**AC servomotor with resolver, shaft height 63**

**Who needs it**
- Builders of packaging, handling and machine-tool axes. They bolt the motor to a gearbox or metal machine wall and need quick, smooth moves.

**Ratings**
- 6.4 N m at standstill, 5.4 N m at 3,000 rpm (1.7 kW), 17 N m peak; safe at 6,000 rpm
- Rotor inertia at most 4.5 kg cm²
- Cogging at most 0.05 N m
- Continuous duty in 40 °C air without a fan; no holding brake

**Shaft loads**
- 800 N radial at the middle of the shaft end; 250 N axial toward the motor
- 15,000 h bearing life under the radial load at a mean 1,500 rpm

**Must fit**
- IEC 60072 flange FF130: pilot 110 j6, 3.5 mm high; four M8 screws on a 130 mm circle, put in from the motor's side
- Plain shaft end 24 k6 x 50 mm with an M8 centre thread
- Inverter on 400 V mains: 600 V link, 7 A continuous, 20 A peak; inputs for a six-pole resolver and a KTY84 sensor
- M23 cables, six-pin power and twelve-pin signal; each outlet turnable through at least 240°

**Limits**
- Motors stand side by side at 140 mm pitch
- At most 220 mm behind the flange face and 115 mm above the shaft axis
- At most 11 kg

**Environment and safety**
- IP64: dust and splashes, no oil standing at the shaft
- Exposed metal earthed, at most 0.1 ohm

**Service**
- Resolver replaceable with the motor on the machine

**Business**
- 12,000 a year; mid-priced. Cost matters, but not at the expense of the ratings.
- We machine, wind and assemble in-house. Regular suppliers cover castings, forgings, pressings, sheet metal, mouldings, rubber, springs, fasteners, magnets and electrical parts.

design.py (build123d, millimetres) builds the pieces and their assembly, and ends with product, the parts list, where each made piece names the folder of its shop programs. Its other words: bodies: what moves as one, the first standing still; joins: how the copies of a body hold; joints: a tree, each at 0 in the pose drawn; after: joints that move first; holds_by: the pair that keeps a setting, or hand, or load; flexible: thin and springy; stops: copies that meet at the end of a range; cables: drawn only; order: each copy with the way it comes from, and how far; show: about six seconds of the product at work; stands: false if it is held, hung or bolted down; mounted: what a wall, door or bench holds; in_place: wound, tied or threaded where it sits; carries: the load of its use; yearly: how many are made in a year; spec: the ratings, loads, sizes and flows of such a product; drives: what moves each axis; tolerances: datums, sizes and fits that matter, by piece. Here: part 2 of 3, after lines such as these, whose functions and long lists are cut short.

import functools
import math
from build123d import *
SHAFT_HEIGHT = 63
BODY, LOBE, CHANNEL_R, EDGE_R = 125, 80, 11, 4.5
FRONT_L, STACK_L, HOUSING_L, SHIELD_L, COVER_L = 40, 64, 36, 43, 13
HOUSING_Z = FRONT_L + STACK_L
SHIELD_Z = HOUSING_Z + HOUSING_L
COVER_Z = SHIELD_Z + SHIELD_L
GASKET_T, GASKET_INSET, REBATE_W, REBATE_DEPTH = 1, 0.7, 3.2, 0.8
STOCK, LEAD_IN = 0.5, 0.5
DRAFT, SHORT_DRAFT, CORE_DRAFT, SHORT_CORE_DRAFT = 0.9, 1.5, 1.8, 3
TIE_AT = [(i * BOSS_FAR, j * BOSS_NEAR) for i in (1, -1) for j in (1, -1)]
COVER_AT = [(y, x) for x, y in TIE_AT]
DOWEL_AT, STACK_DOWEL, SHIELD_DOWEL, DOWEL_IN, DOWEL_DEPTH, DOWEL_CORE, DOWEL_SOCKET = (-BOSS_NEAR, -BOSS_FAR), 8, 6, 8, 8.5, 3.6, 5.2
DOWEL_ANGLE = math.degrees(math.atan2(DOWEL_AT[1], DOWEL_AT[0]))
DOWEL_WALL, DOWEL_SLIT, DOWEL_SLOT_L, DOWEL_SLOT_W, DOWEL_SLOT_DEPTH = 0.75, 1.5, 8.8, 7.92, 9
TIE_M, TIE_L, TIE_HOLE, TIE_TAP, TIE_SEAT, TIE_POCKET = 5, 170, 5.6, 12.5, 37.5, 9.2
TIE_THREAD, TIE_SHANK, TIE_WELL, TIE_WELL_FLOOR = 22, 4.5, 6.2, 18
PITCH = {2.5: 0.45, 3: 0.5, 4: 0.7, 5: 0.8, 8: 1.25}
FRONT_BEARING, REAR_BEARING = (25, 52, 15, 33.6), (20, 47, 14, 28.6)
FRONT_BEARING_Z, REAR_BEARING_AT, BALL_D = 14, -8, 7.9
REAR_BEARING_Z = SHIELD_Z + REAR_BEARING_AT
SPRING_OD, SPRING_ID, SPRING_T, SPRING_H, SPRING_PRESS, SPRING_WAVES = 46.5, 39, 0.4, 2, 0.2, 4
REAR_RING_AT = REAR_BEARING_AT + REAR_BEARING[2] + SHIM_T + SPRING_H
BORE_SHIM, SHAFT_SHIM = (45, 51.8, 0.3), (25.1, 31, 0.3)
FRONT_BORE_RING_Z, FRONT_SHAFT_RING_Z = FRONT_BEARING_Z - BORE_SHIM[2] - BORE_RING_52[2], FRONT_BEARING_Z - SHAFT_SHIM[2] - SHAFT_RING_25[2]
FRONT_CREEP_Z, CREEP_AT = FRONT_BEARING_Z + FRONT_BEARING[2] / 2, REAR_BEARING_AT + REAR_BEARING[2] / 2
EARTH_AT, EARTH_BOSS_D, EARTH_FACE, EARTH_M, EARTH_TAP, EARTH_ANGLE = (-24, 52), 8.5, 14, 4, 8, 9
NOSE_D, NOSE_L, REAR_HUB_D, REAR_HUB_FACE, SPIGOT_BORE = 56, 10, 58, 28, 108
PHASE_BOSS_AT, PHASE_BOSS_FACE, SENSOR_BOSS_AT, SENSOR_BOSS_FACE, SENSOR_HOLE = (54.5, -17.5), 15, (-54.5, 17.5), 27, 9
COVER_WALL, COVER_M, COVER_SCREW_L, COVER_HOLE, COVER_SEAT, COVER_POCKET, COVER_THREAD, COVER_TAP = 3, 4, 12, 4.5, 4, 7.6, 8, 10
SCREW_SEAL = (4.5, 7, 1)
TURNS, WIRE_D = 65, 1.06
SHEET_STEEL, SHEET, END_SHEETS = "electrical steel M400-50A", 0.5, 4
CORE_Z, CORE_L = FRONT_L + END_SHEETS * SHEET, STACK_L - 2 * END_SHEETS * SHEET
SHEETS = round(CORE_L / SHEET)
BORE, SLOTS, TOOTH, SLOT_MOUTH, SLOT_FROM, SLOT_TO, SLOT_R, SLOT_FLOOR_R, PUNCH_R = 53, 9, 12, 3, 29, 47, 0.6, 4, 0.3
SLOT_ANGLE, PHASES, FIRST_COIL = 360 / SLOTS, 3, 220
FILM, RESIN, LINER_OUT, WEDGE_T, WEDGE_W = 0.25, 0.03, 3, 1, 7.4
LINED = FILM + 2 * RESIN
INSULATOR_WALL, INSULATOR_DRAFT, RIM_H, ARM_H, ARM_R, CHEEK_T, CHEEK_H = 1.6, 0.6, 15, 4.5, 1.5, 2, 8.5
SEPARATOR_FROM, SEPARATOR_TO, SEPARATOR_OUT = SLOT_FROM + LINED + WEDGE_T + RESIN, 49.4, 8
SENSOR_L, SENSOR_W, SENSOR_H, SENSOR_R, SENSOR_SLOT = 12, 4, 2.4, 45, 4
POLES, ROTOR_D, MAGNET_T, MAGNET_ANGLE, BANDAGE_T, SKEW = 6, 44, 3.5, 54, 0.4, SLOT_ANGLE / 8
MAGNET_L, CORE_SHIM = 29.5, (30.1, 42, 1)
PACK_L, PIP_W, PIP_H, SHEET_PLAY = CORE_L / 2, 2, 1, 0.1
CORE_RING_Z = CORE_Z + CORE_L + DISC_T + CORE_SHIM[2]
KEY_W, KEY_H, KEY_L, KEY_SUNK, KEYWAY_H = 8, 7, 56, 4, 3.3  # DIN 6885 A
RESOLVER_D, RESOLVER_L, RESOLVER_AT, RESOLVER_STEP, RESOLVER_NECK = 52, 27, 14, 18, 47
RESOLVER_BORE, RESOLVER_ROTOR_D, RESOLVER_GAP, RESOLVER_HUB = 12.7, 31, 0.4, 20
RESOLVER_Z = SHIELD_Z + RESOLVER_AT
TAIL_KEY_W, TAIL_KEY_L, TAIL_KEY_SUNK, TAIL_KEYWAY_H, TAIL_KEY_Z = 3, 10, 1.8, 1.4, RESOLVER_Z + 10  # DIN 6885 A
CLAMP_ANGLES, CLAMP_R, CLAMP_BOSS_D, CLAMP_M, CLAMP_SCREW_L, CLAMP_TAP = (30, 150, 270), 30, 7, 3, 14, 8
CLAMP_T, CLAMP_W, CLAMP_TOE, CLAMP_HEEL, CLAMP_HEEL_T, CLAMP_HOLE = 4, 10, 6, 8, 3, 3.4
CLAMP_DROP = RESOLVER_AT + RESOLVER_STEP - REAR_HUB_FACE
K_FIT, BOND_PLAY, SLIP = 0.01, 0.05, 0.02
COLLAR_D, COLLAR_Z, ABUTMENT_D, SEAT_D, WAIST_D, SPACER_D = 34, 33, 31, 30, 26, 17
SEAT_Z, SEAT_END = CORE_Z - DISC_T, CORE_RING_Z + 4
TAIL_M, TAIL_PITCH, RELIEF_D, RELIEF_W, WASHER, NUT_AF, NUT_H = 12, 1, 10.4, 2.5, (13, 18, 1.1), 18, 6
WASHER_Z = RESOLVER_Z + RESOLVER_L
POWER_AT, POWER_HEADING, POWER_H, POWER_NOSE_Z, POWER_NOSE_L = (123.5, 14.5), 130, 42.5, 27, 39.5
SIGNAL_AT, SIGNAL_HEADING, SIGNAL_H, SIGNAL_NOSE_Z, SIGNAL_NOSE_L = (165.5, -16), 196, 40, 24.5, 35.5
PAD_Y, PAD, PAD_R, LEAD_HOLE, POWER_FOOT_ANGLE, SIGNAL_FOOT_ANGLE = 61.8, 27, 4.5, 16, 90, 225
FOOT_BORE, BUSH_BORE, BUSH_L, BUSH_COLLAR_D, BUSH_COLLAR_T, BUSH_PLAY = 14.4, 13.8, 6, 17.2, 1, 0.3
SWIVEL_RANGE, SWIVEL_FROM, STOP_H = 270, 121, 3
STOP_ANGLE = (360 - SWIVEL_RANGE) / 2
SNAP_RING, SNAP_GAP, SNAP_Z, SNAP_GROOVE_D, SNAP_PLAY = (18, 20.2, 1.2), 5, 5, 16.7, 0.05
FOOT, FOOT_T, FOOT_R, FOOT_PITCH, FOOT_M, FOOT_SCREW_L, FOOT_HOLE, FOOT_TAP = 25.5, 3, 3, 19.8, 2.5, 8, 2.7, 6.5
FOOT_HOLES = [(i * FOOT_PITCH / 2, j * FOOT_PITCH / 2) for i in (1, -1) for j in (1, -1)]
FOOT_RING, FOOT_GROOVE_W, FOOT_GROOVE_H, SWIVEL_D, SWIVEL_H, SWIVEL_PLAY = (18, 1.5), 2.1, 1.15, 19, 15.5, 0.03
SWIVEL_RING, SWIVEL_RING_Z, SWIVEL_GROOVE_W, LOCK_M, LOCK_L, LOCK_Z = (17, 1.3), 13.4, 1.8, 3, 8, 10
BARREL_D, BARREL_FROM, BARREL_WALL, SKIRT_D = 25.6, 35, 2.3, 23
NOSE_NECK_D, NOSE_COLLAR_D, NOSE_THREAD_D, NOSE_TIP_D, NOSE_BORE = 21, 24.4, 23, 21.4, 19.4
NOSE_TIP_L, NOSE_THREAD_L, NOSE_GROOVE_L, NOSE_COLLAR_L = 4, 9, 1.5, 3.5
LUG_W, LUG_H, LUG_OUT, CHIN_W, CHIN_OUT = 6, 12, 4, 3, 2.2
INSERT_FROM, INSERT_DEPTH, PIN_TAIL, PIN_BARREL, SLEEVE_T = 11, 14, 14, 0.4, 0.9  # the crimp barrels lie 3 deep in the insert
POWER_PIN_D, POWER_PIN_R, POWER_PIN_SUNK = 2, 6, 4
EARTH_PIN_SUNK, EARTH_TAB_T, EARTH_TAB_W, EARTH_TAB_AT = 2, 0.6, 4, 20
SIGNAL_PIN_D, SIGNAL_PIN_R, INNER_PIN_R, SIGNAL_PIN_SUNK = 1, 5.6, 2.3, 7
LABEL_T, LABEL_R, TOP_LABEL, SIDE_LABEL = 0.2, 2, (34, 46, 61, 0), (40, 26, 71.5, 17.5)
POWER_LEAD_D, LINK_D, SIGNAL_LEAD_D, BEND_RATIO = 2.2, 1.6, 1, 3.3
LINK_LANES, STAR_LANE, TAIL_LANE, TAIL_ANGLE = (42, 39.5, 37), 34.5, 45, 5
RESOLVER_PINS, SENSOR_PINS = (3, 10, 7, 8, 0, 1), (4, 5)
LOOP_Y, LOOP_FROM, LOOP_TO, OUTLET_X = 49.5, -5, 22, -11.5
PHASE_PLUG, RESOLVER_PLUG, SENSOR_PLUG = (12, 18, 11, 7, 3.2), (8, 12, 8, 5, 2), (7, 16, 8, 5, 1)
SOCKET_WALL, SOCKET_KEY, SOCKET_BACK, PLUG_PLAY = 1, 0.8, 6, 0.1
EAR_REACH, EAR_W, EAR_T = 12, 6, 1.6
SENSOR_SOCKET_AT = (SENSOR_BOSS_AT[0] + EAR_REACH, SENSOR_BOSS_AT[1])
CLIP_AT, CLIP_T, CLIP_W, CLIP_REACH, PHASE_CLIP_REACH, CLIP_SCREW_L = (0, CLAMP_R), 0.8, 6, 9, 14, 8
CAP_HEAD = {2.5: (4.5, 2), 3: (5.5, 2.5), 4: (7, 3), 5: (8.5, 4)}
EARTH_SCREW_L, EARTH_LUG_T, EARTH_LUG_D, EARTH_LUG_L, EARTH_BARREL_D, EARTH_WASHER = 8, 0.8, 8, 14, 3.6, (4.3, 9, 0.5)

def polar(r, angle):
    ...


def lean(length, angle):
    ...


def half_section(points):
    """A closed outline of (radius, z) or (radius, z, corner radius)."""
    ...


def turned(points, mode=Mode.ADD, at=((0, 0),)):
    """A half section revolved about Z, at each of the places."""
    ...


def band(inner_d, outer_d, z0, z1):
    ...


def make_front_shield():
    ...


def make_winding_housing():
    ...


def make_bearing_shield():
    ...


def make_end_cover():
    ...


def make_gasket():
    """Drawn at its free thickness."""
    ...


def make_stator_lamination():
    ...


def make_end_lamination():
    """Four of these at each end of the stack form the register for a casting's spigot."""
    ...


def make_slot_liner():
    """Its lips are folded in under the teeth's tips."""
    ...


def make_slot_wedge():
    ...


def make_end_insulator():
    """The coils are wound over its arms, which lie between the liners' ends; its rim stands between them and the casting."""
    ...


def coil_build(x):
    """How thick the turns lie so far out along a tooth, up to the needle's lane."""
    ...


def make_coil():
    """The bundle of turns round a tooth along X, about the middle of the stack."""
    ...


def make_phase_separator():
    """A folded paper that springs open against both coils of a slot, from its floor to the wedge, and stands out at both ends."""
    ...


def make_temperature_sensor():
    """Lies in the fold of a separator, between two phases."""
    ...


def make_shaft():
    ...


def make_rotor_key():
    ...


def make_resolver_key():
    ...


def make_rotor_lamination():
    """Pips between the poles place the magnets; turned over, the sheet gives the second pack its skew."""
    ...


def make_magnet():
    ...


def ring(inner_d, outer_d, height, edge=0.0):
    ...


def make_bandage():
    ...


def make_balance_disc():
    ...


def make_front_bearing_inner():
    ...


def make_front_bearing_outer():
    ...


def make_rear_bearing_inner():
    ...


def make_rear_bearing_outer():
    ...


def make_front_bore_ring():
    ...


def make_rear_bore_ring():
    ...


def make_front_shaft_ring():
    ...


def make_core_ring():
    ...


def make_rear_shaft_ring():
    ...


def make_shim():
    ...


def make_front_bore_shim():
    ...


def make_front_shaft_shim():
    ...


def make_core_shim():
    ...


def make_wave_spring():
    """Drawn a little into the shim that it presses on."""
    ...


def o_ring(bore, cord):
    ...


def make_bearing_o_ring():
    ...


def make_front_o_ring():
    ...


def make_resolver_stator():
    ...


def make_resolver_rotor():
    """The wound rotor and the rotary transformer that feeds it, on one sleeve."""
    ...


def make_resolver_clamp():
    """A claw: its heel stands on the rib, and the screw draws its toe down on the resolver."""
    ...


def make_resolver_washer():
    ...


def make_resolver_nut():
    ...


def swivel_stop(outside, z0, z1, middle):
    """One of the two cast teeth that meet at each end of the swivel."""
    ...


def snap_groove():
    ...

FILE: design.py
def make_connector_foot():
    """The shell turns on its neck: from below, the snap ring's groove, the lock screw's track, the O-ring's groove and the stop."""
    neck, width = SWIVEL_D / 2, LOCK_M + 0.1
    with BuildPart() as foot:
        with BuildSketch():
            RectangleRounded(FOOT, FOOT, FOOT_R)
            with GridLocations(FOOT_PITCH, FOOT_PITCH, 2, 2):
                Circle(FOOT_HOLE / 2, mode=Mode.SUBTRACT)
        extrude(amount=FOOT_T)
        turned([(0, FOOT_T), (neck, FOOT_T), (neck, SWIVEL_H - LEAD_IN), (neck - LEAD_IN, SWIVEL_H), (0, SWIVEL_H)])
        turned(band(SWIVEL_RING[0], SWIVEL_D + 1, SWIVEL_RING_Z - SWIVEL_GROOVE_W / 2, SWIVEL_RING_Z + SWIVEL_GROOVE_W / 2), Mode.SUBTRACT)
        turned(band(SWIVEL_RING[0], SWIVEL_D + 1, LOCK_Z - width / 2, LOCK_Z + width / 2), Mode.SUBTRACT)
        snap_groove()
        Hole(FOOT_BORE / 2)
        swivel_stop(SWIVEL_D - 2 * LEAD_IN, SWIVEL_H, SWIVEL_H + STOP_H, SWIVEL_FROM - STOP_ANGLE)
        turned(band(sum(FOOT_RING) - FOOT_GROOVE_W, sum(FOOT_RING) + FOOT_GROOVE_W, 0, FOOT_GROOVE_H), Mode.SUBTRACT)
    return foot.part


def nose_place(nose_z):
    """Z along the nose, X up."""
    return Location(Plane((0, 0, nose_z), x_dir=(0, 0, 1), z_dir=(1, 0, 0)))


LOCK_SCREW = Pos(-SWIVEL_RING[0] / 2 - LOCK_L, 0, LOCK_Z) * Rot(Y=-90)


def connector_shell(height, nose_z, nose_l, mark_angle):
    r, waist, bottom = BARREL_D / 2, max(height - BARREL_FROM, FOOT_T + FOOT_M + 0.5), FOOT_T
    thread_end = nose_l - NOSE_TIP_L
    thread = thread_end - NOSE_THREAD_L
    collar_end = thread - NOSE_GROOVE_L
    collar = collar_end - NOSE_COLLAR_L
    neck, tip, crest, nose = NOSE_NECK_D / 2, NOSE_TIP_D / 2, NOSE_THREAD_D / 2, nose_place(nose_z)
    with BuildPart() as shell:
        turned([(0, bottom), (SKIRT_D / 2, bottom), (SKIRT_D / 2, waist), (r, waist), (r, height, 0.8), (0, height)])
        # Lug of the swivel's lock behind, a rib under the nose, and low ribs at the sides
        with BuildSketch(Plane.XY.offset(waist)):
            with Locations((-r, 0)):
                RectangleRounded(2 * LUG_OUT, LUG_W, 2)
            with Locations((r, 0)):
                RectangleRounded(2 * CHIN_OUT, CHIN_W, 1)
        extrude(amount=LUG_H)
        with BuildSketch(Plane.XY.offset(waist)):
            RectangleRounded(LUG_W, BARREL_D + 0.8, 0.6)
        extrude(amount=LUG_H / 3)
        turned([(0, 0), (neck, 0), (neck, collar - 2), (NOSE_COLLAR_D / 2, collar), (NOSE_COLLAR_D / 2, collar_end, 0.6), (neck, collar_end), (neck, thread),
                (crest, thread + 0.8), (crest, thread_end - 0.8), (tip, thread_end), (tip, nose_l, 0.4), (0, nose_l)], at=[nose])
        with Locations(nose * Rot(Z=mark_angle) * Pos(NOSE_COLLAR_D / 2, 0, collar + 1.2)):  # marks the keyway for the plug
            Box(2.2, 2, 3)
        inside = r - BARREL_WALL
        turned([(0, 0), (SWIVEL_D / 2 + SWIVEL_PLAY, 0), (SWIVEL_D / 2 + SWIVEL_PLAY, SWIVEL_H), (inside, SWIVEL_H),
                (inside, height - 2), (0, height - 2)], Mode.SUBTRACT)
        turned(band(0, NOSE_BORE, 0, nose_l), Mode.SUBTRACT, [nose])
        turned([(0, bottom), (SNAP_RING[1] / 2 + 0.1, bottom), (SWIVEL_D / 2, bottom + 1), (0, bottom + 1)], Mode.SUBTRACT)
        snap_groove()
        swivel_stop(BARREL_D - BARREL_WALL, SWIVEL_H + 2 * SNAP_PLAY, SWIVEL_H + 2 * STOP_H, 180)
        turned(band(2 * inside, 2 * inside + 0.8, height - 0.3, height), Mode.SUBTRACT)  # seam of the lid
        turned(band(0, LOCK_M, -LOCK_L, 1), Mode.SUBTRACT, [LOCK_SCREW])
    return shell.part


def connector_insert(nose_l, pins, pin_d):
    with BuildPart() as insert:
        with BuildSketch(Plane.XY.offset(INSERT_FROM)):
            Circle(NOSE_BORE / 2)
            with Locations(pins):
                Circle(pin_d / 2 + PIN_BARREL, mode=Mode.SUBTRACT)
        extrude(amount=nose_l - INSERT_DEPTH - INSERT_FROM)
    return insert.part


def connector_sleeve(nose_l, sunk, key_angles):
    """The insulating sleeve round the pins, with the keys that code the plug."""
    with BuildPart() as sleeve:
        with BuildSketch(Plane.XY.offset(nose_l - INSERT_DEPTH)):
            Circle(NOSE_BORE / 2)
            Circle(NOSE_BORE / 2 - SLEEVE_T, mode=Mode.SUBTRACT)
            with Locations([Rot(Z=a) * Pos(NOSE_BORE / 2 - 1, 0) for a in key_angles]):
                Rectangle(1.2, 4)
        extrude(amount=INSERT_DEPTH - sunk)
    return sleeve.part


def contact_pin(d, nose_l, sunk):
    face, tip, barrel = nose_l - INSERT_DEPTH, nose_l - sunk, d / 2 + PIN_BARREL
    with BuildPart() as pin:
        turned([(0, PIN_TAIL), (barrel, PIN_TAIL), (barrel, face), (d / 2, face), (d / 2, tip, 0.4 * d), (0, tip)])
    return pin.part


POWER_PINS = [polar(POWER_PIN_R, 72 * k) for k in range(5)]
SIGNAL_PINS = [*(polar(SIGNAL_PIN_R, 40 * k) for k in range(9)), *(polar(INNER_PIN_R, 120 * k) for k in range(3))]


def make_power_shell():
    return connector_shell(POWER_H, POWER_NOSE_Z, POWER_NOSE_L, 0)


def make_signal_shell():
    return connector_shell(SIGNAL_H, SIGNAL_NOSE_Z, SIGNAL_NOSE_L, -90)


def make_power_insert():
    with BuildPart() as insert:
        add(connector_insert(POWER_NOSE_L, [*POWER_PINS, (0, 0)], POWER_PIN_D))
        add(make_earth_pin(), mode=Mode.SUBTRACT)
    return insert.part


def make_signal_insert():
    return connector_insert(SIGNAL_NOSE_L, SIGNAL_PINS, SIGNAL_PIN_D)


def make_power_sleeve():
    return connector_sleeve(POWER_NOSE_L, 0.3, (-36, 36, 180))


def make_signal_sleeve():
    return connector_sleeve(SIGNAL_NOSE_L, 2, (-90,))


def make_power_pin():
    return contact_pin(POWER_PIN_D, POWER_NOSE_L, POWER_PIN_SUNK)


def make_earth_pin():
    """The middle pin makes first and breaks last; its tab, moulded into the insert, bites into the shell."""
    with BuildPart() as pin:
        add(contact_pin(POWER_PIN_D, POWER_NOSE_L, EARTH_PIN_SUNK))
        with Locations((0, 0, EARTH_TAB_AT)):
            Box(NOSE_BORE / 2 + SLIP, EARTH_TAB_T, EARTH_TAB_W, align=(Align.MAX, Align.CENTER, Align.CENTER))
    return pin.part


def make_signal_pin():
    return contact_pin(SIGNAL_PIN_D, SIGNAL_NOSE_L, SIGNAL_PIN_SUNK)


def make_foot_o_ring():
    return o_ring(*FOOT_RING)


def make_swivel_o_ring():
    return o_ring(*SWIVEL_RING)


def make_swivel_snap_ring():
    """Closes into the foot's groove as the shell goes on, then springs out and keeps it there."""
    with BuildPart() as snap:
        add(ring(*SNAP_RING))
        Box(SNAP_RING[1], SNAP_GAP, SNAP_RING[2], align=(Align.MIN, Align.CENTER, Align.MIN), mode=Mode.SUBTRACT)
    return snap.part


def make_lock_screw():
    with BuildPart() as screw:
        Cylinder(LOCK_M / 2, LOCK_L, align=(Align.CENTER, Align.CENTER, Align.MAX))
        chamfer(screw.edges().filter_by(GeomType.CIRCLE), 0.3)
        with BuildSketch():
            RegularPolygon(LOCK_M / 4, 6, major_radius=False)
        extrude(amount=-2, mode=Mode.SUBTRACT)
    return screw.part


# ======== Plugs inside: Z from the socket's back toward the plug; their contacts and latches are left out
def keyed_outline(d):
    with BuildSketch() as outline:
        Circle(d / 2)
        split(bisect_by=Plane.YZ.offset(SOCKET_KEY - d / 2))
    return outline.sketch


def inner_socket(size):
    d, length, _, engaged, _ = size
    mouth = d / 2 - SOCKET_WALL + 0.3
    with BuildPart() as socket:
        turned([(0, 0), (d / 2, 0), (d / 2, length, 0.4), (0, length)])
        extrude(Plane.XY.offset(length) * keyed_outline(d - 2 * SOCKET_WALL), engaged, dir=(0, 0, -1), mode=Mode.SUBTRACT)
        turned([(0, length), (mouth, length), (0, length - mouth)], Mode.SUBTRACT)
    return socket.part


def inner_plug(size):
    d, face, length, engaged, _ = size
    with BuildPart() as plug:
        turned([(0, face), (d / 2, face), (d / 2, face + length, 0.8), (0, face + length)])
        extrude(Plane.XY.offset(face) * keyed_outline(d - 2 * SOCKET_WALL - PLUG_PLAY), engaged - PLUG_PLAY, dir=(0, 0, -1))
    return plug.part


def make_phase_socket():
    return inner_socket(PHASE_PLUG)


def make_phase_plug():
    return inner_plug(PHASE_PLUG)


def make_resolver_socket():
    return inner_socket(RESOLVER_PLUG)


def make_resolver_plug():
    return inner_plug(RESOLVER_PLUG)


def make_sensor_socket():
    """Screwed to the winding housing by its ear, it comes through the bearing shield's wall as that goes on."""
    with BuildPart() as socket:
        add(inner_socket(SENSOR_PLUG))
        with BuildSketch():
            SlotCenterPoint((-EAR_REACH / 2, 0), (0, 0), EAR_W)
            with Locations((-EAR_REACH, 0)):
                Circle(CLAMP_HOLE / 2, mode=Mode.SUBTRACT)
        extrude(amount=EAR_T)
    return socket.part


def make_sensor_plug():
    return inner_plug(SENSOR_PLUG)


# ======== Small parts
def make_lead_bush():
    """Keeps the leads off the edge of the hole; the connector's foot traps its collar."""
    bore, body, collar = BUSH_BORE / 2, (LEAD_HOLE - BUSH_PLAY) / 2, BUSH_COLLAR_D / 2
    with BuildPart() as bush:
        turned([(bore + lean(BUSH_L, DRAFT), BUSH_COLLAR_T, 0.5), (collar, BUSH_COLLAR_T), (collar, 0), (body, 0),
                (body - lean(BUSH_L, DRAFT), BUSH_COLLAR_T - BUSH_L), (bore, BUSH_COLLAR_T - BUSH_L)])
    return bush.part


def p_clip(bore, reach):
    """Its loop holds a socket, and its two ends lie under one screw."""
    outer = bore / 2 + CLIP_T
    with BuildPart() as clip:
        with BuildSketch(Plane.YZ):
            with Locations((reach, 0)):
                Rectangle(reach + CLIP_W / 2, 2 * CLIP_T, align=(Align.MAX, Align.MIN))
            with Locations((reach, outer)):
                Circle(outer)
                Circle(bore / 2, mode=Mode.SUBTRACT)
        extrude(amount=CLIP_W / 2, both=True)
        Hole(CLAMP_HOLE / 2)
    return clip.part


def make_cable_clamp():
    return p_clip(RESOLVER_PLUG[0], CLIP_REACH)


def make_phase_clamp():
    return p_clip(PHASE_PLUG[0], PHASE_CLIP_REACH)


def make_earth_lug():
    """Ring terminal to DIN 46234, its crimp barrel bent up."""
    with BuildPart() as lug:
        with BuildSketch():
            Circle(EARTH_LUG_D / 2)
        extrude(amount=EARTH_LUG_T)
        edge, rise = EARTH_BOSS_D / 2 + 0.1, EARTH_BARREL_D / 2
        extrude(half_section([(0, 0), (edge - 0.5, 0), (edge + rise, rise + 0.5), (EARTH_LUG_L - 4, rise + 0.5), (EARTH_LUG_L - 4, rise + 1.3),
                              (edge + rise, rise + 1.3), (edge, EARTH_LUG_T), (0, EARTH_LUG_T)]), 1.5, both=True)
        with Locations((EARTH_LUG_L - 2.5, 0, EARTH_BARREL_D)):
            Cylinder(EARTH_BARREL_D / 2, 5, rotation=(0, 90, 0))
        Hole(EARTH_WASHER[0] / 2)
    return lug.part


def make_earth_washer():
    return ring(*EARTH_WASHER)


def make_screw_seal():
    return ring(*SCREW_SEAL)


def cap_screw(size, length, waist=None):
    head, key = CAP_HEAD[size]
    tip, edge, shank = 0.12 * size, 0.09 * size, waist or [(size / 2, 0)]
    with BuildPart() as screw:
        turned([(0, -length), (size / 2 - tip, -length), (size / 2, tip - length), *shank, (head / 2, 0), (head / 2, size - edge), (head / 2 - edge, size), (0, size)])
        with BuildSketch(Plane.XY.offset(size)):
            RegularPolygon(key / 2, 6, major_radius=False)
        extrude(amount=-0.55 * size, mode=Mode.SUBTRACT)
    return screw.part


def make_tie_screw():
    """A through bolt of grade 8.8, its thread rolled on the plain wire."""
    thread_end = TIE_THREAD - TIE_L
    return cap_screw(TIE_M, TIE_L, [(TIE_M / 2, thread_end), (TIE_SHANK / 2, thread_end), (TIE_SHANK / 2, 0, 0.2)])


def make_cover_screw():
    return cap_screw(COVER_M, COVER_SCREW_L)


def make_clamp_screw():
    return cap_screw(CLAMP_M, CLAMP_SCREW_L)


def make_cable_clamp_screw():
    return cap_screw(CLAMP_M, CLIP_SCREW_L)


def make_foot_screw():
    return cap_screw(FOOT_M, FOOT_SCREW_L)


def make_earth_screw():
    return cap_screw(EARTH_M, EARTH_SCREW_L)


def make_stack_dowel():
    """A slotted spring pin, 8.4 when free: it presses on the punched edge of every sheet and on both castings, and so earths the stack."""
    r, bore, length = STACK_DOWEL / 2, STACK_DOWEL / 2 - DOWEL_WALL, STACK_L + 2 * DOWEL_IN
    with BuildPart() as pin:
        turned([(bore, 0), (r - 0.4, 0), (r, 1.5), (r, length - 1.5), (r - 0.4, length), (bore, length)])
        Box(STACK_DOWEL, DOWEL_SLIT, length, align=(Align.MIN, Align.CENTER, Align.MIN), mode=Mode.SUBTRACT)
    return pin.part


def make_shield_dowel():
    with BuildPart() as pin:
        Cylinder(SHIELD_DOWEL / 2, 2 * DOWEL_IN, align=(Align.CENTER, Align.CENTER, Align.MIN))
        chamfer(pin.edges().filter_by(GeomType.CIRCLE), 0.4)
    return pin.part


def label(size):
    with BuildPart() as film:
        with BuildSketch():
            RectangleRounded(size[0], size[1], LABEL_R)
        extrude(amount=LABEL_T)
    return film.part


def make_top_label():
    return label(TOP_LABEL)


def make_side_label():
    return label(SIDE_LABEL)


# ======== Places
def at(z, place=(0, 0), angle=0):
    """On the motor's axis, z behind the flange face."""
    return Location(Plane((0, 0, SHAFT_HEIGHT), x_dir=(0, 1, 0), z_dir=(1, 0, 0))) * Pos(*place, z) * Rot(Z=angle)


POWER_PAD, SIGNAL_PAD = (Pos(*place, SHAFT_HEIGHT + PAD_Y) for place in (POWER_AT, SIGNAL_AT))
POWER_FOOT, SIGNAL_FOOT = POWER_PAD * Rot(Z=POWER_FOOT_ANGLE), SIGNAL_PAD * Rot(Z=SIGNAL_FOOT_ANGLE)
POWER_SHELL, SIGNAL_SHELL = POWER_PAD * Rot(Z=POWER_HEADING), SIGNAL_PAD * Rot(Z=SIGNAL_HEADING)
POWER_NOSE, SIGNAL_NOSE = POWER_SHELL * nose_place(POWER_NOSE_Z), SIGNAL_SHELL * nose_place(SIGNAL_NOSE_Z)
SLOT_ANGLES = [k * SLOT_ANGLE for k in range(SLOTS)]
COIL_ANGLES = [FIRST_COIL + a for a in SLOT_ANGLES]
MAGNETS = [(CORE_Z + pack * PACK_L + (PACK_L - MAGNET_L) / 2, 360 / POLES * k + skew) for pack, skew in enumerate((SKEW, -SKEW)) for k in range(POLES)]
CLAMP_Z = RESOLVER_Z + RESOLVER_STEP
SENSOR = at(CORE_Z + CORE_L, angle=SLOT_ANGLES[SENSOR_SLOT]) * Pos(SENSOR_R, 0)
RESOLVER_CLIP, PHASE_CLIP = at(SHIELD_Z + REAR_HUB_FACE, CLIP_AT), at(HOUSING_Z + PHASE_BOSS_FACE, PHASE_BOSS_AT, 90)
RESOLVER_SOCKET = RESOLVER_CLIP * Pos(-SOCKET_BACK, CLIP_REACH, CLIP_T + RESOLVER_PLUG[0] / 2) * Rot(Y=90)
PHASE_SOCKET = PHASE_CLIP * Pos(-SOCKET_BACK, PHASE_CLIP_REACH, CLIP_T + PHASE_PLUG[0] / 2) * Rot(Y=90)
SENSOR_SOCKET = at(HOUSING_Z + SENSOR_BOSS_FACE, SENSOR_SOCKET_AT)
CLIP_SCREWS = [RESOLVER_CLIP * Pos(Z=2 * CLIP_T), PHASE_CLIP * Pos(Z=2 * CLIP_T), SENSOR_SOCKET * Pos(-EAR_REACH, 0, EAR_T)]

if __name__ == "__main__":
    stator_sheet, end_sheet, rotor_sheet = make_stator_lamination(), make_end_lamination(), make_rotor_lamination()
    liner, wedge, coil, separator, insulator = make_slot_liner(), make_slot_wedge(), make_coil(), make_phase_separator(), make_end_insulator()
    magnet, disc, gasket, clamp, foot_ring = make_magnet(), make_balance_disc(), make_gasket(), make_resolver_clamp(), make_foot_o_ring()
    tie_screw, cover_screw, clamp_screw, foot_screw = make_tie_screw(), make_cover_screw(), make_clamp_screw(), make_foot_screw()
    power_pin, signal_pin, bush, screw_seal = make_power_pin(), make_signal_pin(), make_lead_bush(), make_screw_seal()
    connector_foot, swivel_ring, lock_screw = make_connector_foot(), make_swivel_o_ring(), make_lock_screw()
    snap_ring, clip_screw = make_swivel_snap_ring(), make_cable_clamp_screw()
    assembly = Compound(children=[
        at(0) * make_front_shield(),  # Front shield-1
        at(HOUSING_Z) * make_winding_housing(),  # Winding housing-1
        at(SHIELD_Z) * make_bearing_shield(),  # Bearing shield-1
        at(COVER_Z) * make_end_cover(),  # End cover-1
        *[at(z - (REBATE_DEPTH + GASKET_T) / 2) * gasket for z in (SHIELD_Z, COVER_Z)],  # Gasket
        *[at(z + k * SHEET) * end_sheet for z in (FRONT_L, CORE_Z + CORE_L) for k in range(END_SHEETS)],  # End lamination
        *[at(CORE_Z + k * SHEET) * stator_sheet for k in range(SHEETS)],  # Stator lamination
        *[at(CORE_Z - LINER_OUT, angle=a) * liner for a in SLOT_ANGLES],  # Slot liner
        *[place * insulator for place in (at(CORE_Z) * Rot(X=180), at(CORE_Z + CORE_L))],  # End insulator
        *[at(CORE_Z + CORE_L / 2, angle=a) * Pos(SLOT_FROM + LINED, 0) * Rot(Y=90) * wedge for a in SLOT_ANGLES],  # Slot wedge
        *[at(CORE_Z + CORE_L / 2, angle=a) * coil for a in COIL_ANGLES],  # Coil
        *[at(CORE_Z - SEPARATOR_OUT, angle=a) * separator for a in SLOT_ANGLES],  # Phase separator
        SENSOR * make_temperature_sensor(),  # Temperature sensor-1
        at(0) * make_shaft(),  # Shaft-1
        at(CORE_Z + CORE_L / 2) * Pos(SEAT_D / 2 - KEY_SUNK, 0) * Rot(Y=90) * make_rotor_key(),  # Rotor key-1
        *[at(CORE_Z + k * SHEET) * rotor_sheet for k in range(SHEETS // 2)],  # Rotor lamination
        *[at(CORE_Z + PACK_L + (k + 1) * SHEET) * Rot(X=180) * rotor_sheet for k in range(SHEETS // 2)],  # Rotor lamination
        *[at(z, angle=a - MAGNET_ANGLE / 2) * magnet for z, a in MAGNETS],  # Magnet
        at(CORE_Z) * make_bandage(),  # Bandage-1
        *[at(z) * disc for z in (SEAT_Z, CORE_Z + CORE_L)],  # Balance disc
        at(CORE_RING_Z - CORE_SHIM[2]) * make_core_shim(),  # Core shim-1
        at(CORE_RING_Z, angle=180) * make_core_ring(),  # Core ring-1
        at(FRONT_BEARING_Z) * make_front_bearing_inner(),  # Front bearing inner-1
        at(FRONT_BEARING_Z) * make_front_bearing_outer(),  # Front bearing outer-1
        at(REAR_BEARING_Z) * make_rear_bearing_inner(),  # Rear bearing inner-1
        at(REAR_BEARING_Z) * make_rear_bearing_outer(),  # Rear bearing outer-1
        at(FRONT_CREEP_Z) * make_front_o_ring(),  # Front O-ring-1
        at(FRONT_BEARING_Z - BORE_SHIM[2]) * make_front_bore_shim(),  # Front bore shim-1
        at(FRONT_BEARING_Z - SHAFT_SHIM[2]) * make_front_shaft_shim(),  # Front shaft shim-1
        at(FRONT_BORE_RING_Z, angle=30) * make_front_bore_ring(),  # Front bore ring-1
        at(FRONT_SHAFT_RING_Z, angle=270) * make_front_shaft_ring(),  # Front shaft ring-1
        at(SHIELD_Z + REAR_RING_AT) * make_rear_bore_ring(),  # Rear bore ring-1
        at(REAR_BEARING_Z + REAR_BEARING[2]) * make_rear_shaft_ring(),  # Rear shaft ring-1
        at(REAR_BEARING_Z + REAR_BEARING[2]) * make_shim(),  # Shim-1
        at(SHIELD_Z + REAR_RING_AT - SPRING_H - SPRING_PRESS) * make_wave_spring(),  # Wave spring-1
        at(SHIELD_Z + CREEP_AT) * make_bearing_o_ring(),  # Bearing O-ring-1
        at(RESOLVER_Z) * make_resolver_stator(),  # Resolver stator-1
        at(RESOLVER_Z) * make_resolver_rotor(),  # Resolver rotor-1
        at(TAIL_KEY_Z) * Pos(RESOLVER_BORE / 2 - TAIL_KEY_SUNK, 0) * Rot(Y=90) * make_resolver_key(),  # Resolver key-1
        at(WASHER_Z) * make_resolver_washer(),  # Resolver washer-1
        at(WASHER_Z + WASHER[2]) * make_resolver_nut(),  # Resolver nut-1
        *[at(CLAMP_Z, polar(CLAMP_R, a), a) * clamp for a in CLAMP_ANGLES],  # Resolver clamp
        *[at(CLAMP_Z + CLAMP_T, polar(CLAMP_R, a)) * clamp_screw for a in CLAMP_ANGLES],  # Clamp screw
        *[at(SHIELD_Z + TIE_SEAT, place) * tie_screw for place in TIE_AT],  # Tie screw
        *[at(COVER_Z + COVER_SEAT, place) * screw_seal for place in COVER_AT],  # Screw seal
        *[at(COVER_Z + COVER_SEAT + SCREW_SEAL[2], place) * cover_screw for place in COVER_AT],  # Cover screw
        at(FRONT_L - DOWEL_IN, DOWEL_AT, DOWEL_ANGLE) * make_stack_dowel(),  # Stack dowel-1
        at(SHIELD_Z - DOWEL_IN, DOWEL_AT) * make_shield_dowel(),  # Shield dowel-1
        RESOLVER_CLIP * make_cable_clamp(),  # Cable clamp-1
        PHASE_CLIP * make_phase_clamp(),  # Phase clamp-1
        *[place * clip_screw for place in CLIP_SCREWS],  # Cable clamp screw
        PHASE_SOCKET * make_phase_socket(),  # Phase socket-1
        PHASE_SOCKET * make_phase_plug(),  # Phase plug-1
        RESOLVER_SOCKET * make_resolver_socket(),  # Resolver socket-1
        RESOLVER_SOCKET * make_resolver_plug(),  # Resolver plug-1
        SENSOR_SOCKET * make_sensor_socket(),  # Sensor socket-1
        SENSOR_SOCKET * make_sensor_plug(),  # Sensor plug-1
        at(HOUSING_Z + EARTH_FACE, EARTH_AT, EARTH_ANGLE) * make_earth_lug(),  # Earth lug-1
        at(HOUSING_Z + EARTH_FACE + EARTH_LUG_T, EARTH_AT) * make_earth_washer(),  # Earth washer-1
        at(HOUSING_Z + EARTH_FACE + EARTH_LUG_T + EARTH_WASHER[2], EARTH_AT) * make_earth_screw(),  # Earth screw-1
        *[foot * Pos(Z=-BUSH_COLLAR_T - BUSH_PLAY / 2) * bush for foot in (POWER_FOOT, SIGNAL_FOOT)],  # Lead bush
        *[foot * connector_foot for foot in (POWER_FOOT, SIGNAL_FOOT)],  # Connector foot
        *[foot * Pos(Z=SWIVEL_RING_Z) * swivel_ring for foot in (POWER_FOOT, SIGNAL_FOOT)],  # Swivel O-ring
        *[foot * Pos(Z=SNAP_Z) * snap_ring for foot in (POWER_FOOT, SIGNAL_FOOT)],  # Swivel snap ring
        *[shell * LOCK_SCREW * lock_screw for shell in (POWER_SHELL, SIGNAL_SHELL)],  # Lock screw
        POWER_SHELL * make_power_shell(),  # Power shell-1
        POWER_NOSE * make_power_insert(),  # Power insert-1
        POWER_NOSE * make_power_sleeve(),  # Power sleeve-1
        *[POWER_NOSE * Pos(*place) * power_pin for place in POWER_PINS],  # Power pin
        POWER_NOSE * make_earth_pin(),  # Earth pin-1
        SIGNAL_SHELL * make_signal_shell(),  # Signal shell-1
        SIGNAL_NOSE * make_signal_insert(),  # Signal insert-1
        SIGNAL_NOSE * make_signal_sleeve(),  # Signal sleeve-1
        *[SIGNAL_NOSE * Pos(*place) * signal_pin for place in SIGNAL_PINS],  # Signal pin
        *[foot * Pos(Z=FOOT_GROOVE_H / 2) * foot_ring for foot in (POWER_FOOT, SIGNAL_FOOT)],  # Foot O-ring
        *[foot * Pos(*place, FOOT_T) * foot_screw for foot in (POWER_FOOT, SIGNAL_FOOT) for place in FOOT_HOLES],  # Foot screw
        Pos(*TOP_LABEL[2:], SHAFT_HEIGHT + BODY / 2) * make_top_label(),  # Top label-1
        Pos(SIDE_LABEL[2], BODY / 2, SHAFT_HEIGHT + SIDE_LABEL[3]) * Rot(X=-90) * make_side_label(),  # Side label-1
    ])


# ======== Leads
def fixed(place, z):
    return "stator", at(z, place).position

def lead(d, colour, path):
    """A lead along straight runs between (body, point), with a bend at each corner."""
    ways = [(b - a).normalized() for (_, a), (_, b) in zip(path, path[1:])]
    through = [(*path[0], ways[0])]
    for (body, corner), before, after in zip(path[1:], ways, ways[1:]):
        reach = lean(BEND_RATIO * d, before.get_angle(after) / 2)
        through += [(body, corner - before * reach, before), (body, corner + after * reach, after)] if reach > 0.01 else [(body, corner, after)]
    through.append((*path[-1], ways[-1]))
    return {"d": d, "finish": f"{colour} plastic", "through": [[body, list(point), list(way)] for body, point, way in through]}


def from_pin(body, nose, pin, down_to):
    """From a pin's crimp barrel into the shell and down through the foot; higher pins turn further back."""
    tail, corner = ((nose * Pos(*pin, z)).position for z in (PIN_TAIL, 1 - 0.8 * pin[0]))
    return [(body, tail), (body, corner), ("stator", Vector(corner.X, corner.Y, SHAFT_HEIGHT + down_to))]


def head_top(r):
    """The back of a coil's rear head, over the middle of its tooth."""
    return CORE_Z + CORE_L + ARM_H + RESIN + coil_build(r)


def terminals(socket, size, angle):
    """Where a lead enters the plug and where it leaves the socket, each as (across, up, behind the flange)."""
    _, socket_l, plug_l, _, r = size
    return [tuple((at(0).inverse() * socket * Pos(*polar(r, angle), z)).position) for z in (socket_l + plug_l, 0)]


# Colour, pin, angle in the plug, heights of the two bends on the way there, and corners on the way from the socket to the coil
PHASE_WAYS = [("brown", 0, 180, (42, 20), [(22, -45), (-14, -45)]), ("black", 1, 300, (44, 28), [(25, -45)]), ("grey", 4, 60, (42, 16), [])]


def power_leads():
    pin = functools.partial(from_pin, "power connector", POWER_NOSE)
    barrel = at(HOUSING_Z + EARTH_FACE + EARTH_BARREL_D, EARTH_AT, EARTH_ANGLE) * Pos(EARTH_LUG_L, 0)
    leads = [lead(POWER_LEAD_D, "green", pin((0, 0), EARTH_AT[1] + 2) + [("stator", barrel.position)])]
    for coil_angle, (colour, number, angle, (high, low), way) in zip(COIL_ANGLES, PHASE_WAYS):
        (x, top, z), (_, bottom, _) = terminals(PHASE_SOCKET, PHASE_PLUG, angle)
        tail = polar(TAIL_LANE, coil_angle)
        onward = [(x, bottom), (x, bottom - BEND_RATIO * POWER_LEAD_D), *way, tail]
        leads += [lead(POWER_LEAD_D, colour, [*pin(POWER_PINS[number], high), fixed((x, low), z), fixed((x, top), z)]),
                  lead(POWER_LEAD_D, colour, [*(fixed(place, z) for place in onward), fixed(tail, head_top(TAIL_LANE))])]
    return leads


def coil_link(r, first, last, arrives):
    """Sleeved wire that lies on the heads from one coil's end to another's start or end, where the resin sets it."""
    steps, through = 2 * (last - first), []
    for k in range(steps + 1):
        angle, lift = COIL_ANGLES[first] + k * SLOT_ANGLE / 2 + {0: TAIL_ANGLE, steps: arrives}.get(k, 0), 0.6 * LINK_D * (0 < k < steps)
        through.append(["stator", list(at(head_top(r) + lift, polar(r, angle)).position), [0, *polar(1, angle + 90)]])
    return {"d": LINK_D, "finish": "yellow plastic", "through": through}


def coil_links():
    """Each phase runs through every third coil, in a lane of its own; the ends of the last three make the star point."""
    series = [coil_link(LINK_LANES[k % PHASES], k, k + PHASES, -TAIL_ANGLE) for k in range(SLOTS - PHASES)]
    return series + [coil_link(STAR_LANE, k, k + 1, TAIL_ANGLE) for k in range(SLOTS - PHASES, SLOTS - 1)]


def resolver_leads():
    """From the pins in a loop to the plug, and from the socket down into the resolver's neck."""
    leads = []
    for k, (number, colour) in enumerate(zip(RESOLVER_PINS, ("red", "black", "yellow", "blue", "white", "orange"))):
        (plug, y, z), (socket, _, _) = terminals(RESOLVER_SOCKET, RESOLVER_PLUG, 60 * k)
        up = y - CLIP_AT[1] - CLIP_REACH
        loop, x = [(LOOP_FROM, LOOP_Y - up), (LOOP_TO - up, LOOP_Y - up), (LOOP_TO - up, y), (plug, y)], OUTLET_X - up
        outlet = fixed((x, math.sqrt(RESOLVER_NECK**2 / 4 - x**2)), z + CLAMP_DROP)
        leads += [lead(SIGNAL_LEAD_D, colour, [*from_pin("signal connector", SIGNAL_NOSE, SIGNAL_PINS[number], LOOP_Y - up), *(fixed(place, z) for place in loop)]),
                  lead(SIGNAL_LEAD_D, colour, [fixed((socket, y), z), fixed((x, y), z), outlet])]
    return leads


def sensor_leads():
    leads = []
    for number, angle, colour in zip(SENSOR_PINS, (0, 180), ("brown", "white")):
        (x, y, plug), (_, _, socket) = terminals(SENSOR_SOCKET, SENSOR_PLUG, angle)
        down = from_pin("signal connector", SIGNAL_NOSE, SIGNAL_PINS[number], CLIP_AT[1] + CLIP_REACH)
        tail = [("stator", (SENSOR * Pos(*polar(-SENSOR_W / 4, angle), z)).position) for z in (SENSOR_L, SENSOR_L / 2)]
        leads += [lead(SIGNAL_LEAD_D, colour, [*down, fixed((x, y), down[-1][1].X), fixed((x, y), plug)]),
                  lead(SIGNAL_LEAD_D, colour, [fixed((x, y), socket), fixed((x, y), socket - SENSOR_L / 2), *tail])]
    return leads


# ======== The product
def copies(piece, count):
    return [f"{piece}-{k + 1}" for k in range(count)]


def chain(names, how):
    return [[a, b, how] for a, b in zip(names, names[1:])]


def put(names, way, travel):
    return {"put": names, "from": way, "travel": travel}


def stacked(sheets):
    return [{"put": sheets[:1]}, *(put([name], REAR, 5) for name in sheets[1:])]


def swivel_range(foot_angle, heading):
    first = (foot_angle + SWIVEL_FROM - heading - 180) % 360 - 360
    return [first, first + SWIVEL_RANGE]


POWER_RANGE, SIGNAL_RANGE = swivel_range(POWER_FOOT_ANGLE, POWER_HEADING), swivel_range(SIGNAL_FOOT_ANGLE, SIGNAL_HEADING)
REAR, FRONT, ABOVE = [1, 0, 0], [-1, 0, 0], [0, 0, 1]
END_STACK = copies("End lamination", 2 * END_SHEETS)
STACK = END_STACK[:END_SHEETS] + copies("Stator lamination", SHEETS) + END_STACK[END_SHEETS:]
ROTOR_PACKS, FOOT_SCREWS = copies("Rotor lamination", SHEETS), copies("Foot screw", 8)
POWER_HEAD = ["Power shell-1", "Power insert-1", "Power sleeve-1", "Earth pin-1", *copies("Power pin", len(POWER_PINS))]
SIGNAL_HEAD = ["Signal shell-1", "Signal insert-1", "Signal sleeve-1", *copies("Signal pin", len(SIGNAL_PINS))]
POWER_UNIT = "M23 power connector, turnable angle socket, 6 pins, 630 V 28 A"
SIGNAL_UNIT = "M23 signal connector, turnable angle socket, 12 pins, 160 V 7 A"
RESOLVER_UNIT = "frameless resolver size 21, 6 poles, 5 V 4 kHz, ratio 0.5, keyed rotor"
PHASE_PAIR = "keyed latching plug and socket, 3 poles, 630 V 20 A, 150 C"
RESOLVER_PAIR = "keyed latching plug and socket, 6 poles, 50 V 1 A, 150 C"
SENSOR_PAIR = "keyed latching plug and socket with a mounting ear, 2 poles, 50 V 1 A, 150 C"
LOCK_THREAD = [{"male": False, "d": LOCK_M, "pitch": PITCH[LOCK_M], "from": [-BARREL_D / 2 - LUG_OUT, 0, LOCK_Z], "to": [-SWIVEL_D / 2, 0, LOCK_Z]}]
CAST, STACK_FINISH, OLIVE = "aluminium", "#6f4d3f paint", "#474635 paint"

product = {
    "name": "AC servomotor 6.4 N m, 3000 rpm, with resolver",
    "yearly": 12000,
    "pieces": {
        "Front shield": {"folder": "front_shield", "material": "aluminium A380", "finish": CAST,
                         "threads": [{"male": False, "d": TIE_M, "pitch": PITCH[TIE_M], "from": [*p, TIE_WELL_FLOOR], "to": [*p, TIE_WELL_FLOOR - TIE_TAP]} for p in TIE_AT]},
        "Winding housing": {"folder": "winding_housing", "material": "aluminium A380", "finish": CAST},
        "Bearing shield": {"folder": "bearing_shield", "material": "aluminium A380", "finish": CAST},
        "End cover": {"folder": "end_cover", "material": "aluminium A380", "finish": CAST},
        "Gasket": {"folder": "gasket", "material": "rubber FKM", "finish": "black rubber"},
        "Lead bush": {"folder": "lead_bush", "material": "PA6-GF30 V0", "finish": "white plastic"},
        # Laminations are insulated on both faces and carry a bonding varnish
        "End lamination": {"folder": "end_lamination", "material": SHEET_STEEL, "finish": STACK_FINISH},
        "Stator lamination": {"folder": "stator_lamination", "material": SHEET_STEEL, "finish": STACK_FINISH},
        "Rotor lamination": {"folder": "rotor_lamination", "material": SHEET_STEEL, "finish": "steel"},
        # All that lies in the slots stands 180 C: the inverter trips at 145 C, which is too hot for PET
        "Slot liner": {"bought": f"aramid paper {FILM} mm, class 220, for slot liners {CORE_L + 2 * LINER_OUT:g} long", "finish": "#eee6cf plastic", "grams": 1},
        "Slot wedge": {"bought": f"glass-epoxy laminate strip, class H, {WEDGE_T} x {WEDGE_W} x {CORE_L + 2 * LINER_OUT:g}", "finish": "#d8c98f plastic", "grams": 0.9},
        "Phase separator": {"bought": f"aramid paper {FILM} mm, class 220, for phase separators {CORE_L + 2 * SEPARATOR_OUT:g} long", "finish": "#eee6cf plastic", "grams": 0.7},
        "End insulator": {"folder": "end_insulator", "material": "PPS-GF40", "finish": "#b9a27c plastic"},
        "Shaft": {"folder": "shaft", "material": "steel C45", "finish": "steel"},
        "Balance disc": {"folder": "balance_disc", "material": "aluminium 6061-T6", "finish": "aluminium"},
        "Resolver clamp": {"folder": "resolver_clamp", "material": "sintered steel", "finish": "blackened steel"},
        "Tie screw": {"folder": "tie_screw", "material": "bolt steel 23MnB4", "finish": "zinc steel",
                      "threads": [{"male": True, "d": TIE_M, "pitch": PITCH[TIE_M], "from": [0, 0, TIE_THREAD - TIE_L], "to": [0, 0, -TIE_L]}]},
        "Top label": {"folder": "top_label", "material": "PET", "finish": "#f1ede4 plastic"},
        "Side label": {"folder": "side_label", "material": "PET", "finish": "#9a9088 plastic"},
        "Coil": {"bought": f"enamelled copper winding wire {WIRE_D} mm, class 200, {TURNS} turns", "material": "copper", "finish": "copper", "grams": 95},
        "Temperature sensor": {"bought": "KTY84-130 temperature sensor, sleeved", "finish": "black plastic", "grams": 1},
        "Rotor key": {"bought": "parallel key DIN 6885 A 8 x 7 x 56", "material": "steel C45", "finish": "steel"},
        "Resolver key": {"bought": "parallel key DIN 6885 A 3 x 3 x 10", "material": "steel C45", "finish": "steel"},
        "Magnet": {"bought": f"NdFeB arc magnet N38UH, R25.5 x R22 x {MAGNET_L}, {MAGNET_ANGLE} degrees within 0.3, magnetised diametrically, nickel plated",
                   "finish": "nickel", "grams": 17.2},
        "Bandage": {"bought": "glass fibre banding tape with epoxy, 0.2 x 10", "finish": "#c9c08a plastic", "grams": 7},
        "Front bearing inner": {"bought": "BEARING 6205"},
        "Front bearing outer": {"bought": "BEARING 6205", "finish": "blackened steel"},
        "Rear bearing inner": {"bought": "BEARING 6204"},
        "Rear bearing outer": {"bought": "BEARING 6204", "finish": "blackened steel"},
        "Front bore ring": {"bought": "circlip DIN 472 52 x 2", "material": "spring steel", "finish": "blackened steel", "flexible": True},
        "Rear bore ring": {"bought": "circlip DIN 472 47 x 1.75", "material": "spring steel", "finish": "blackened steel", "flexible": True},
        "Front shaft ring": {"bought": "circlip DIN 471 25 x 1.2", "material": "spring steel", "finish": "blackened steel", "flexible": True},
        "Core ring": {"bought": "circlip DIN 471 30 x 1.5", "material": "spring steel", "finish": "blackened steel", "flexible": True},
        "Rear shaft ring": {"bought": "circlip DIN 471 20 x 1.2", "material": "spring steel", "finish": "blackened steel", "flexible": True},
        "Shim": {"bought": "shim ring DIN 988 37 x 47 x 0.5", "material": "spring steel", "finish": "steel"},
        "Front bore shim": {"bought": "shim ring 45 x 52 x 0.3, graded 0.2 to 0.6 by 0.02", "material": "spring steel", "finish": "steel"},
        "Front shaft shim": {"bought": "shim ring 25 x 31 x 0.3, graded 0.2 to 0.6 by 0.02", "material": "spring steel", "finish": "blackened steel"},
        "Core shim": {"bought": "shim ring DIN 988 30 x 42 x 1, graded 0.3 to 1.7 by 0.1", "material": "spring steel", "finish": "steel"},
        "Wave spring": {"bought": "wave spring washer for 47 mm bearings, 39 x 46.5 x 0.4, free height 3.5, 120 N at 2", "material": "spring steel", "finish": "blackened steel", "flexible": True},
        "Bearing O-ring": {"bought": "ORING 46x2", "material": "rubber FKM"},
        "Front O-ring": {"bought": "ORING 51x2", "material": "rubber FKM"},
        "Resolver stator": {"bought": RESOLVER_UNIT, "finish": "steel", "grams": 170},
        "Resolver rotor": {"bought": RESOLVER_UNIT, "finish": "copper", "grams": 80},
        "Resolver washer": {"bought": "ribbed safety washer S 12, 13 x 18 x 1.1", "material": "spring steel", "finish": "blackened steel"},
        "Resolver nut": {"bought": "ISO4035 M12x1"},  # with this fine pitch it is sold as ISO 8675
        "Clamp screw": {"bought": f"ISO4762 M{CLAMP_M}x{CLAMP_SCREW_L}"},
        "Cover screw": {"bought": f"ISO4762 M{COVER_M}x{COVER_SCREW_L}"},
        "Screw seal": {"bought": "bonded sealing washer M4, 4.5 x 7 x 1, steel with an FKM lip", "material": "steel DC01", "finish": "zinc steel"},
        "Foot screw": {"bought": f"ISO4762 M{FOOT_M}x{FOOT_SCREW_L}", "finish": "zinc steel"},
        "Earth screw": {"bought": f"ISO4762 M{EARTH_M}x{EARTH_SCREW_L}"},
        "Earth washer": {"bought": "DIN137 M4"},
        "Earth lug": {"bought": "ring terminal DIN 46234 4-2.5", "material": "copper", "finish": "zinc steel"},
        "Stack dowel": {"bought": f"slotted spring pin ISO 13337 {STACK_DOWEL} x {STACK_L + 2 * DOWEL_IN}, bright", "material": "spring steel", "finish": "steel"},
        "Shield dowel": {"bought": f"ISO2338 {SHIELD_DOWEL}x{2 * DOWEL_IN}"},
        "Phase socket": {"bought": PHASE_PAIR, "material": "PPS-GF40", "finish": "black plastic", "grams": 4},
        "Phase plug": {"bought": PHASE_PAIR, "material": "PPS-GF40", "finish": "black plastic", "grams": 4},
        "Resolver socket": {"bought": RESOLVER_PAIR, "material": "PPS-GF40", "finish": "white plastic", "grams": 1},
        "Resolver plug": {"bought": RESOLVER_PAIR, "material": "PPS-GF40", "finish": "white plastic", "grams": 1},
        "Sensor socket": {"bought": SENSOR_PAIR, "material": "PPS-GF40", "finish": "white plastic", "grams": 1},
        "Sensor plug": {"bought": SENSOR_PAIR, "material": "PPS-GF40", "finish": "white plastic", "grams": 1},
        "Cable clamp": {"bought": "P-clip for 8 mm and M3, 6 wide, heat-stabilised polyamide", "material": "PA6", "finish": "black plastic"},
        "Phase clamp": {"bought": "P-clip for 12 mm and M3, 6 wide, stainless steel", "material": "stainless steel 304", "finish": "steel"},
        "Cable clamp screw": {"bought": f"ISO4762 M{CLAMP_M}x{CLIP_SCREW_L}"},
        # Foot, snap ring, lock screw and O-rings come with each socket; they are listed apart because both sockets have the same
        "Connector foot": {"bought": "flange foot for M23 angle sockets, holes 19.8 square", "material": "zinc", "finish": OLIVE, "grams": 14},
        "Power shell": {"bought": POWER_UNIT, "material": "zinc", "finish": OLIVE, "grams": 65, "threads": LOCK_THREAD},
        "Power insert": {"bought": POWER_UNIT, "material": "PA6-GF30 V0", "finish": "black plastic", "grams": 5},
        "Power sleeve": {"bought": POWER_UNIT, "material": "PA6-GF30 V0", "finish": "#3f6a92 plastic", "grams": 1},
        "Power pin": {"bought": POWER_UNIT, "material": "brass C360", "finish": "brass", "grams": 1},
        "Earth pin": {"bought": POWER_UNIT, "material": "brass C360", "finish": "brass", "grams": 1},
        "Signal shell": {"bought": SIGNAL_UNIT, "material": "zinc", "finish": OLIVE, "grams": 60, "threads": LOCK_THREAD},
        "Signal insert": {"bought": SIGNAL_UNIT, "material": "PA6-GF30 V0", "finish": "black plastic", "grams": 4},
        "Signal sleeve": {"bought": SIGNAL_UNIT, "material": "PA6-GF30 V0", "finish": "black plastic", "grams": 1},
        "Signal pin": {"bought": SIGNAL_UNIT, "material": "brass C360", "finish": "brass", "grams": 0.2},
        "Swivel snap ring": {"bought": "snap ring 18 x 20.2 x 1.2", "material": "spring steel", "finish": "steel", "flexible": True},
        "Lock screw": {"bought": f"ISO4026 M{LOCK_M}x{LOCK_L}"},
        "Swivel O-ring": {"bought": "ORING 17x1.3", "material": "rubber FKM"},
        "Foot O-ring": {"bought": "ORING 18x1.5", "material": "rubber FKM"},
    },
    "bodies": {
        "stator": ["Front shield-1"],
        "rotor": ["Shaft-1", "Rotor key-1", *ROTOR_PACKS, *copies("Magnet", len(MAGNETS)), "Bandage-1", *copies("Balance disc", 2),
                  "Front bearing inner-1", "Rear bearing inner-1", "Front shaft ring-1", "Core ring-1", "Rear shaft ring-1",
                  "Front shaft shim-1", "Core shim-1", "Resolver key-1", "Resolver rotor-1", "Resolver washer-1", "Resolver nut-1"],
        "power connector": [*POWER_HEAD, "Lock screw-1"],
        "signal connector": [*SIGNAL_HEAD, "Lock screw-2"],
    },
    "joins": [
        # The bonding varnish is baked; the impregnating resin sets liners, insulators, wedges, separators and coils
        *chain(STACK, "glue"),
        *chain(ROTOR_PACKS, "glue"),
        *[[name, "Stator lamination-1", "glue"] for name in copies("Slot liner", SLOTS)],
        *[[f"Coil-{k + 1}", f"Slot liner-{(int(a // SLOT_ANGLE) + side) % SLOTS + 1}", "glue"] for k, a in enumerate(COIL_ANGLES) for side in (0, 1)],
        *[[f"Coil-{k + 1}", f"Phase separator-{int(a // SLOT_ANGLE) % SLOTS + 1}", "glue"] for k, a in enumerate(COIL_ANGLES)],
        *[[name, end, "glue"] for name in copies("Coil", SLOTS) for end in copies("End insulator", 2)],
        *[[f"Slot wedge-{k + 1}", f"Slot liner-{k + 1}", "glue"] for k in range(SLOTS)],
        ["Temperature sensor-1", f"Phase separator-{SENSOR_SLOT + 1}", "glue"],
        *[[f"Magnet-{k + 1}", ROTOR_PACKS[SHEETS // 4 + k // POLES * SHEETS // 2], "glue"] for k in range(len(MAGNETS))],
        *[["Bandage-1", name, "glue"] for name in copies("Magnet", len(MAGNETS))],
        # Retaining compound for 180 C fills the play of packs and keys, so that reversing torque finds no backlash
        *[[name, "Shaft-1", "glue"] for name in (ROTOR_PACKS[SHEETS // 4], ROTOR_PACKS[-SHEETS // 4], "Rotor key-1", "Resolver key-1")],
        # The discs are shrunk on at 200 C, and stay tight on the hot rotor
        *[[name, "Shaft-1", "press"] for name in copies("Balance disc", 2)],
        *[[name, "Shaft-1", "press"] for name in ("Front bearing inner-1", "Rear bearing inner-1")],
        ["Core ring-1", "Shaft-1", "snap"],
        ["Front bore ring-1", "Front shield-1", "snap"],
        ["Rear bore ring-1", "Bearing shield-1", "snap"],
        ["Front shaft ring-1", "Shaft-1", "snap"],
        ["Rear shaft ring-1", "Shaft-1", "snap"],
        *[[f"Swivel snap ring-{k}", f"Connector foot-{k}", "snap"] for k in (1, 2)],
        ["Cable clamp-1", "Resolver socket-1", "clamp"],
        ["Phase clamp-1", "Phase socket-1", "clamp"],
        *[["Stack dowel-1", name, "press"] for name in ("Front shield-1", *STACK, "Winding housing-1")],
        # A light drive fit, m6 in H7
        ["Shield dowel-1", "Winding housing-1", "press"],
        # Flange sealant, which only seals and can be parted: the tie screws carry these two joints
        ["Front shield-1", STACK[0], "glue"],
        ["Winding housing-1", STACK[-1], "glue"],
        # Medium thread locker, which a key undoes; on the foot screws it also seals the holes through the roof
        *[[name, "Front shield-1", "glue"] for name in copies("Tie screw", 4)],
        *[[name, "Winding housing-1", "glue"] for name in (*FOOT_SCREWS[:4], "Cable clamp screw-2", "Cable clamp screw-3")],
        *[[name, "Bearing shield-1", "glue"] for name in (*FOOT_SCREWS[4:], *copies("Clamp screw", 3), "Cable clamp screw-1", *copies("Cover screw", 4))],
        ["Top label-1", STACK[len(STACK) // 3], "glue"],
        ["Side label-1", STACK[len(STACK) // 2], "glue"],
    ],
    "joints": [
        {"name": "shaft", "type": "hinge", "on": "stator", "moves": "rotor", "at": [0, 0, SHAFT_HEIGHT], "axis": [1, 0, 0]},
        # Each socket turns 270 degrees, once the other's nose is out of its way; its lock screw only keeps the setting
        {"name": "power swivel", "type": "hinge", "on": "stator", "moves": "power connector", "at": list(POWER_FOOT.position), "axis": [0, 0, 1],
         "range": POWER_RANGE, "after": {"signal swivel": 90}, "holds_by": ["Lock screw-1", "Connector foot-1"]},
        {"name": "signal swivel", "type": "hinge", "on": "stator", "moves": "signal connector", "at": list(SIGNAL_FOOT.position), "axis": [0, 0, 1],
         "range": SIGNAL_RANGE, "after": {"power swivel": -40}, "holds_by": ["Lock screw-2", "Connector foot-2"]},
    ],
    "stops": [*({"joint": "power swivel", "at": end, "between": ["Power shell-1", "Connector foot-1"]} for end in POWER_RANGE),
              *({"joint": "signal swivel", "at": end, "between": ["Signal shell-1", "Connector foot-2"]} for end in SIGNAL_RANGE)],
    # Direct drive. The peak is had up to about 2500 rpm, where the inverter's voltage runs out; the rotor bears 6000 rpm.
    "drives": [{"joint": "shaft", "by": ["Stator lamination-1", "Magnet-1"], "rated": 5.4, "peak": 17, "speed": 18000, "brake": False}],
    # The inverter stands in a cabinet of its own, behind its fuses; it trips on short circuit, on I2t and at 145 C in the winding,
    #   and its stop input brakes the motor and then cuts the three phases.
    # Power: 3 x 400 V from a 600 V link, 6.3 A at standstill and 18 A peak. U, V and W run in 1.5 mm2 PTFE leads from three
    #   28 A pins through the phase plug to Coil-1, Coil-2 and Coil-3, and return through the star point. The two lower pins are
    #   the optional brake's and stay free.
    # Earth: from the middle pin by its tab to the shell, and by a lead to the lug on the winding housing; from there by the stack dowel
    #   to every sheet and the front shield, and by bare joint faces and screws to the rear castings. Each is tried at 10 A for 0.1 ohm.
    # Resolver: 5 V, 4 kHz, 80 mA from the inverter's resolver input; six leads of 0.14 mm2 for excitation, sine and cosine through
    #   the plug on the hub, with a bend on either side that lets the connector turn and the resolver be trimmed.
    # Temperature sensor: 2 mA from the inverter's sensor input; two leads of 0.14 mm2 through the plug in the bearing wall.
    # Each M23 head is crimped on the bench to its leads, plugs and lug, which go down through the foot one after another.
    "cables": [*power_leads(), *coil_links(), *resolver_leads(), *sensor_leads()],
    "order": [
        {"group": "front pack", "steps": stacked(ROTOR_PACKS[:SHEETS // 2])},
        {"group": "rear pack", "steps": stacked(ROTOR_PACKS[SHEETS // 2:])},
        {"group": "rotor", "steps": [
            {"put": ["Shaft-1"]},
            put(["Balance disc-1"], REAR, 160),
            put(["Rotor key-1"], [0, 1, 0], 20),
            put(["@front pack"], REAR, 155),
            put(["@rear pack"], REAR, 125),
            put(["Balance disc-2"], REAR, 100),
            put(["Core shim-1"], REAR, 90),
            put(["Core ring-1"], REAR, 90),
            *[put([f"Magnet-{k + 1}"], [0, *polar(1, angle)], 20) for k, (_, angle) in enumerate(MAGNETS)],
            {"put": ["Bandage-1"], "in_place": "wound"},  # once it is cured, putty on the discs balances the rotor
            put(["Rear bearing inner-1", "Rear bearing outer-1"], REAR, 70),
            put(["Rear shaft ring-1"], REAR, 50),
            put(["Resolver key-1"], [0, 1, 0], 10),
        ]},
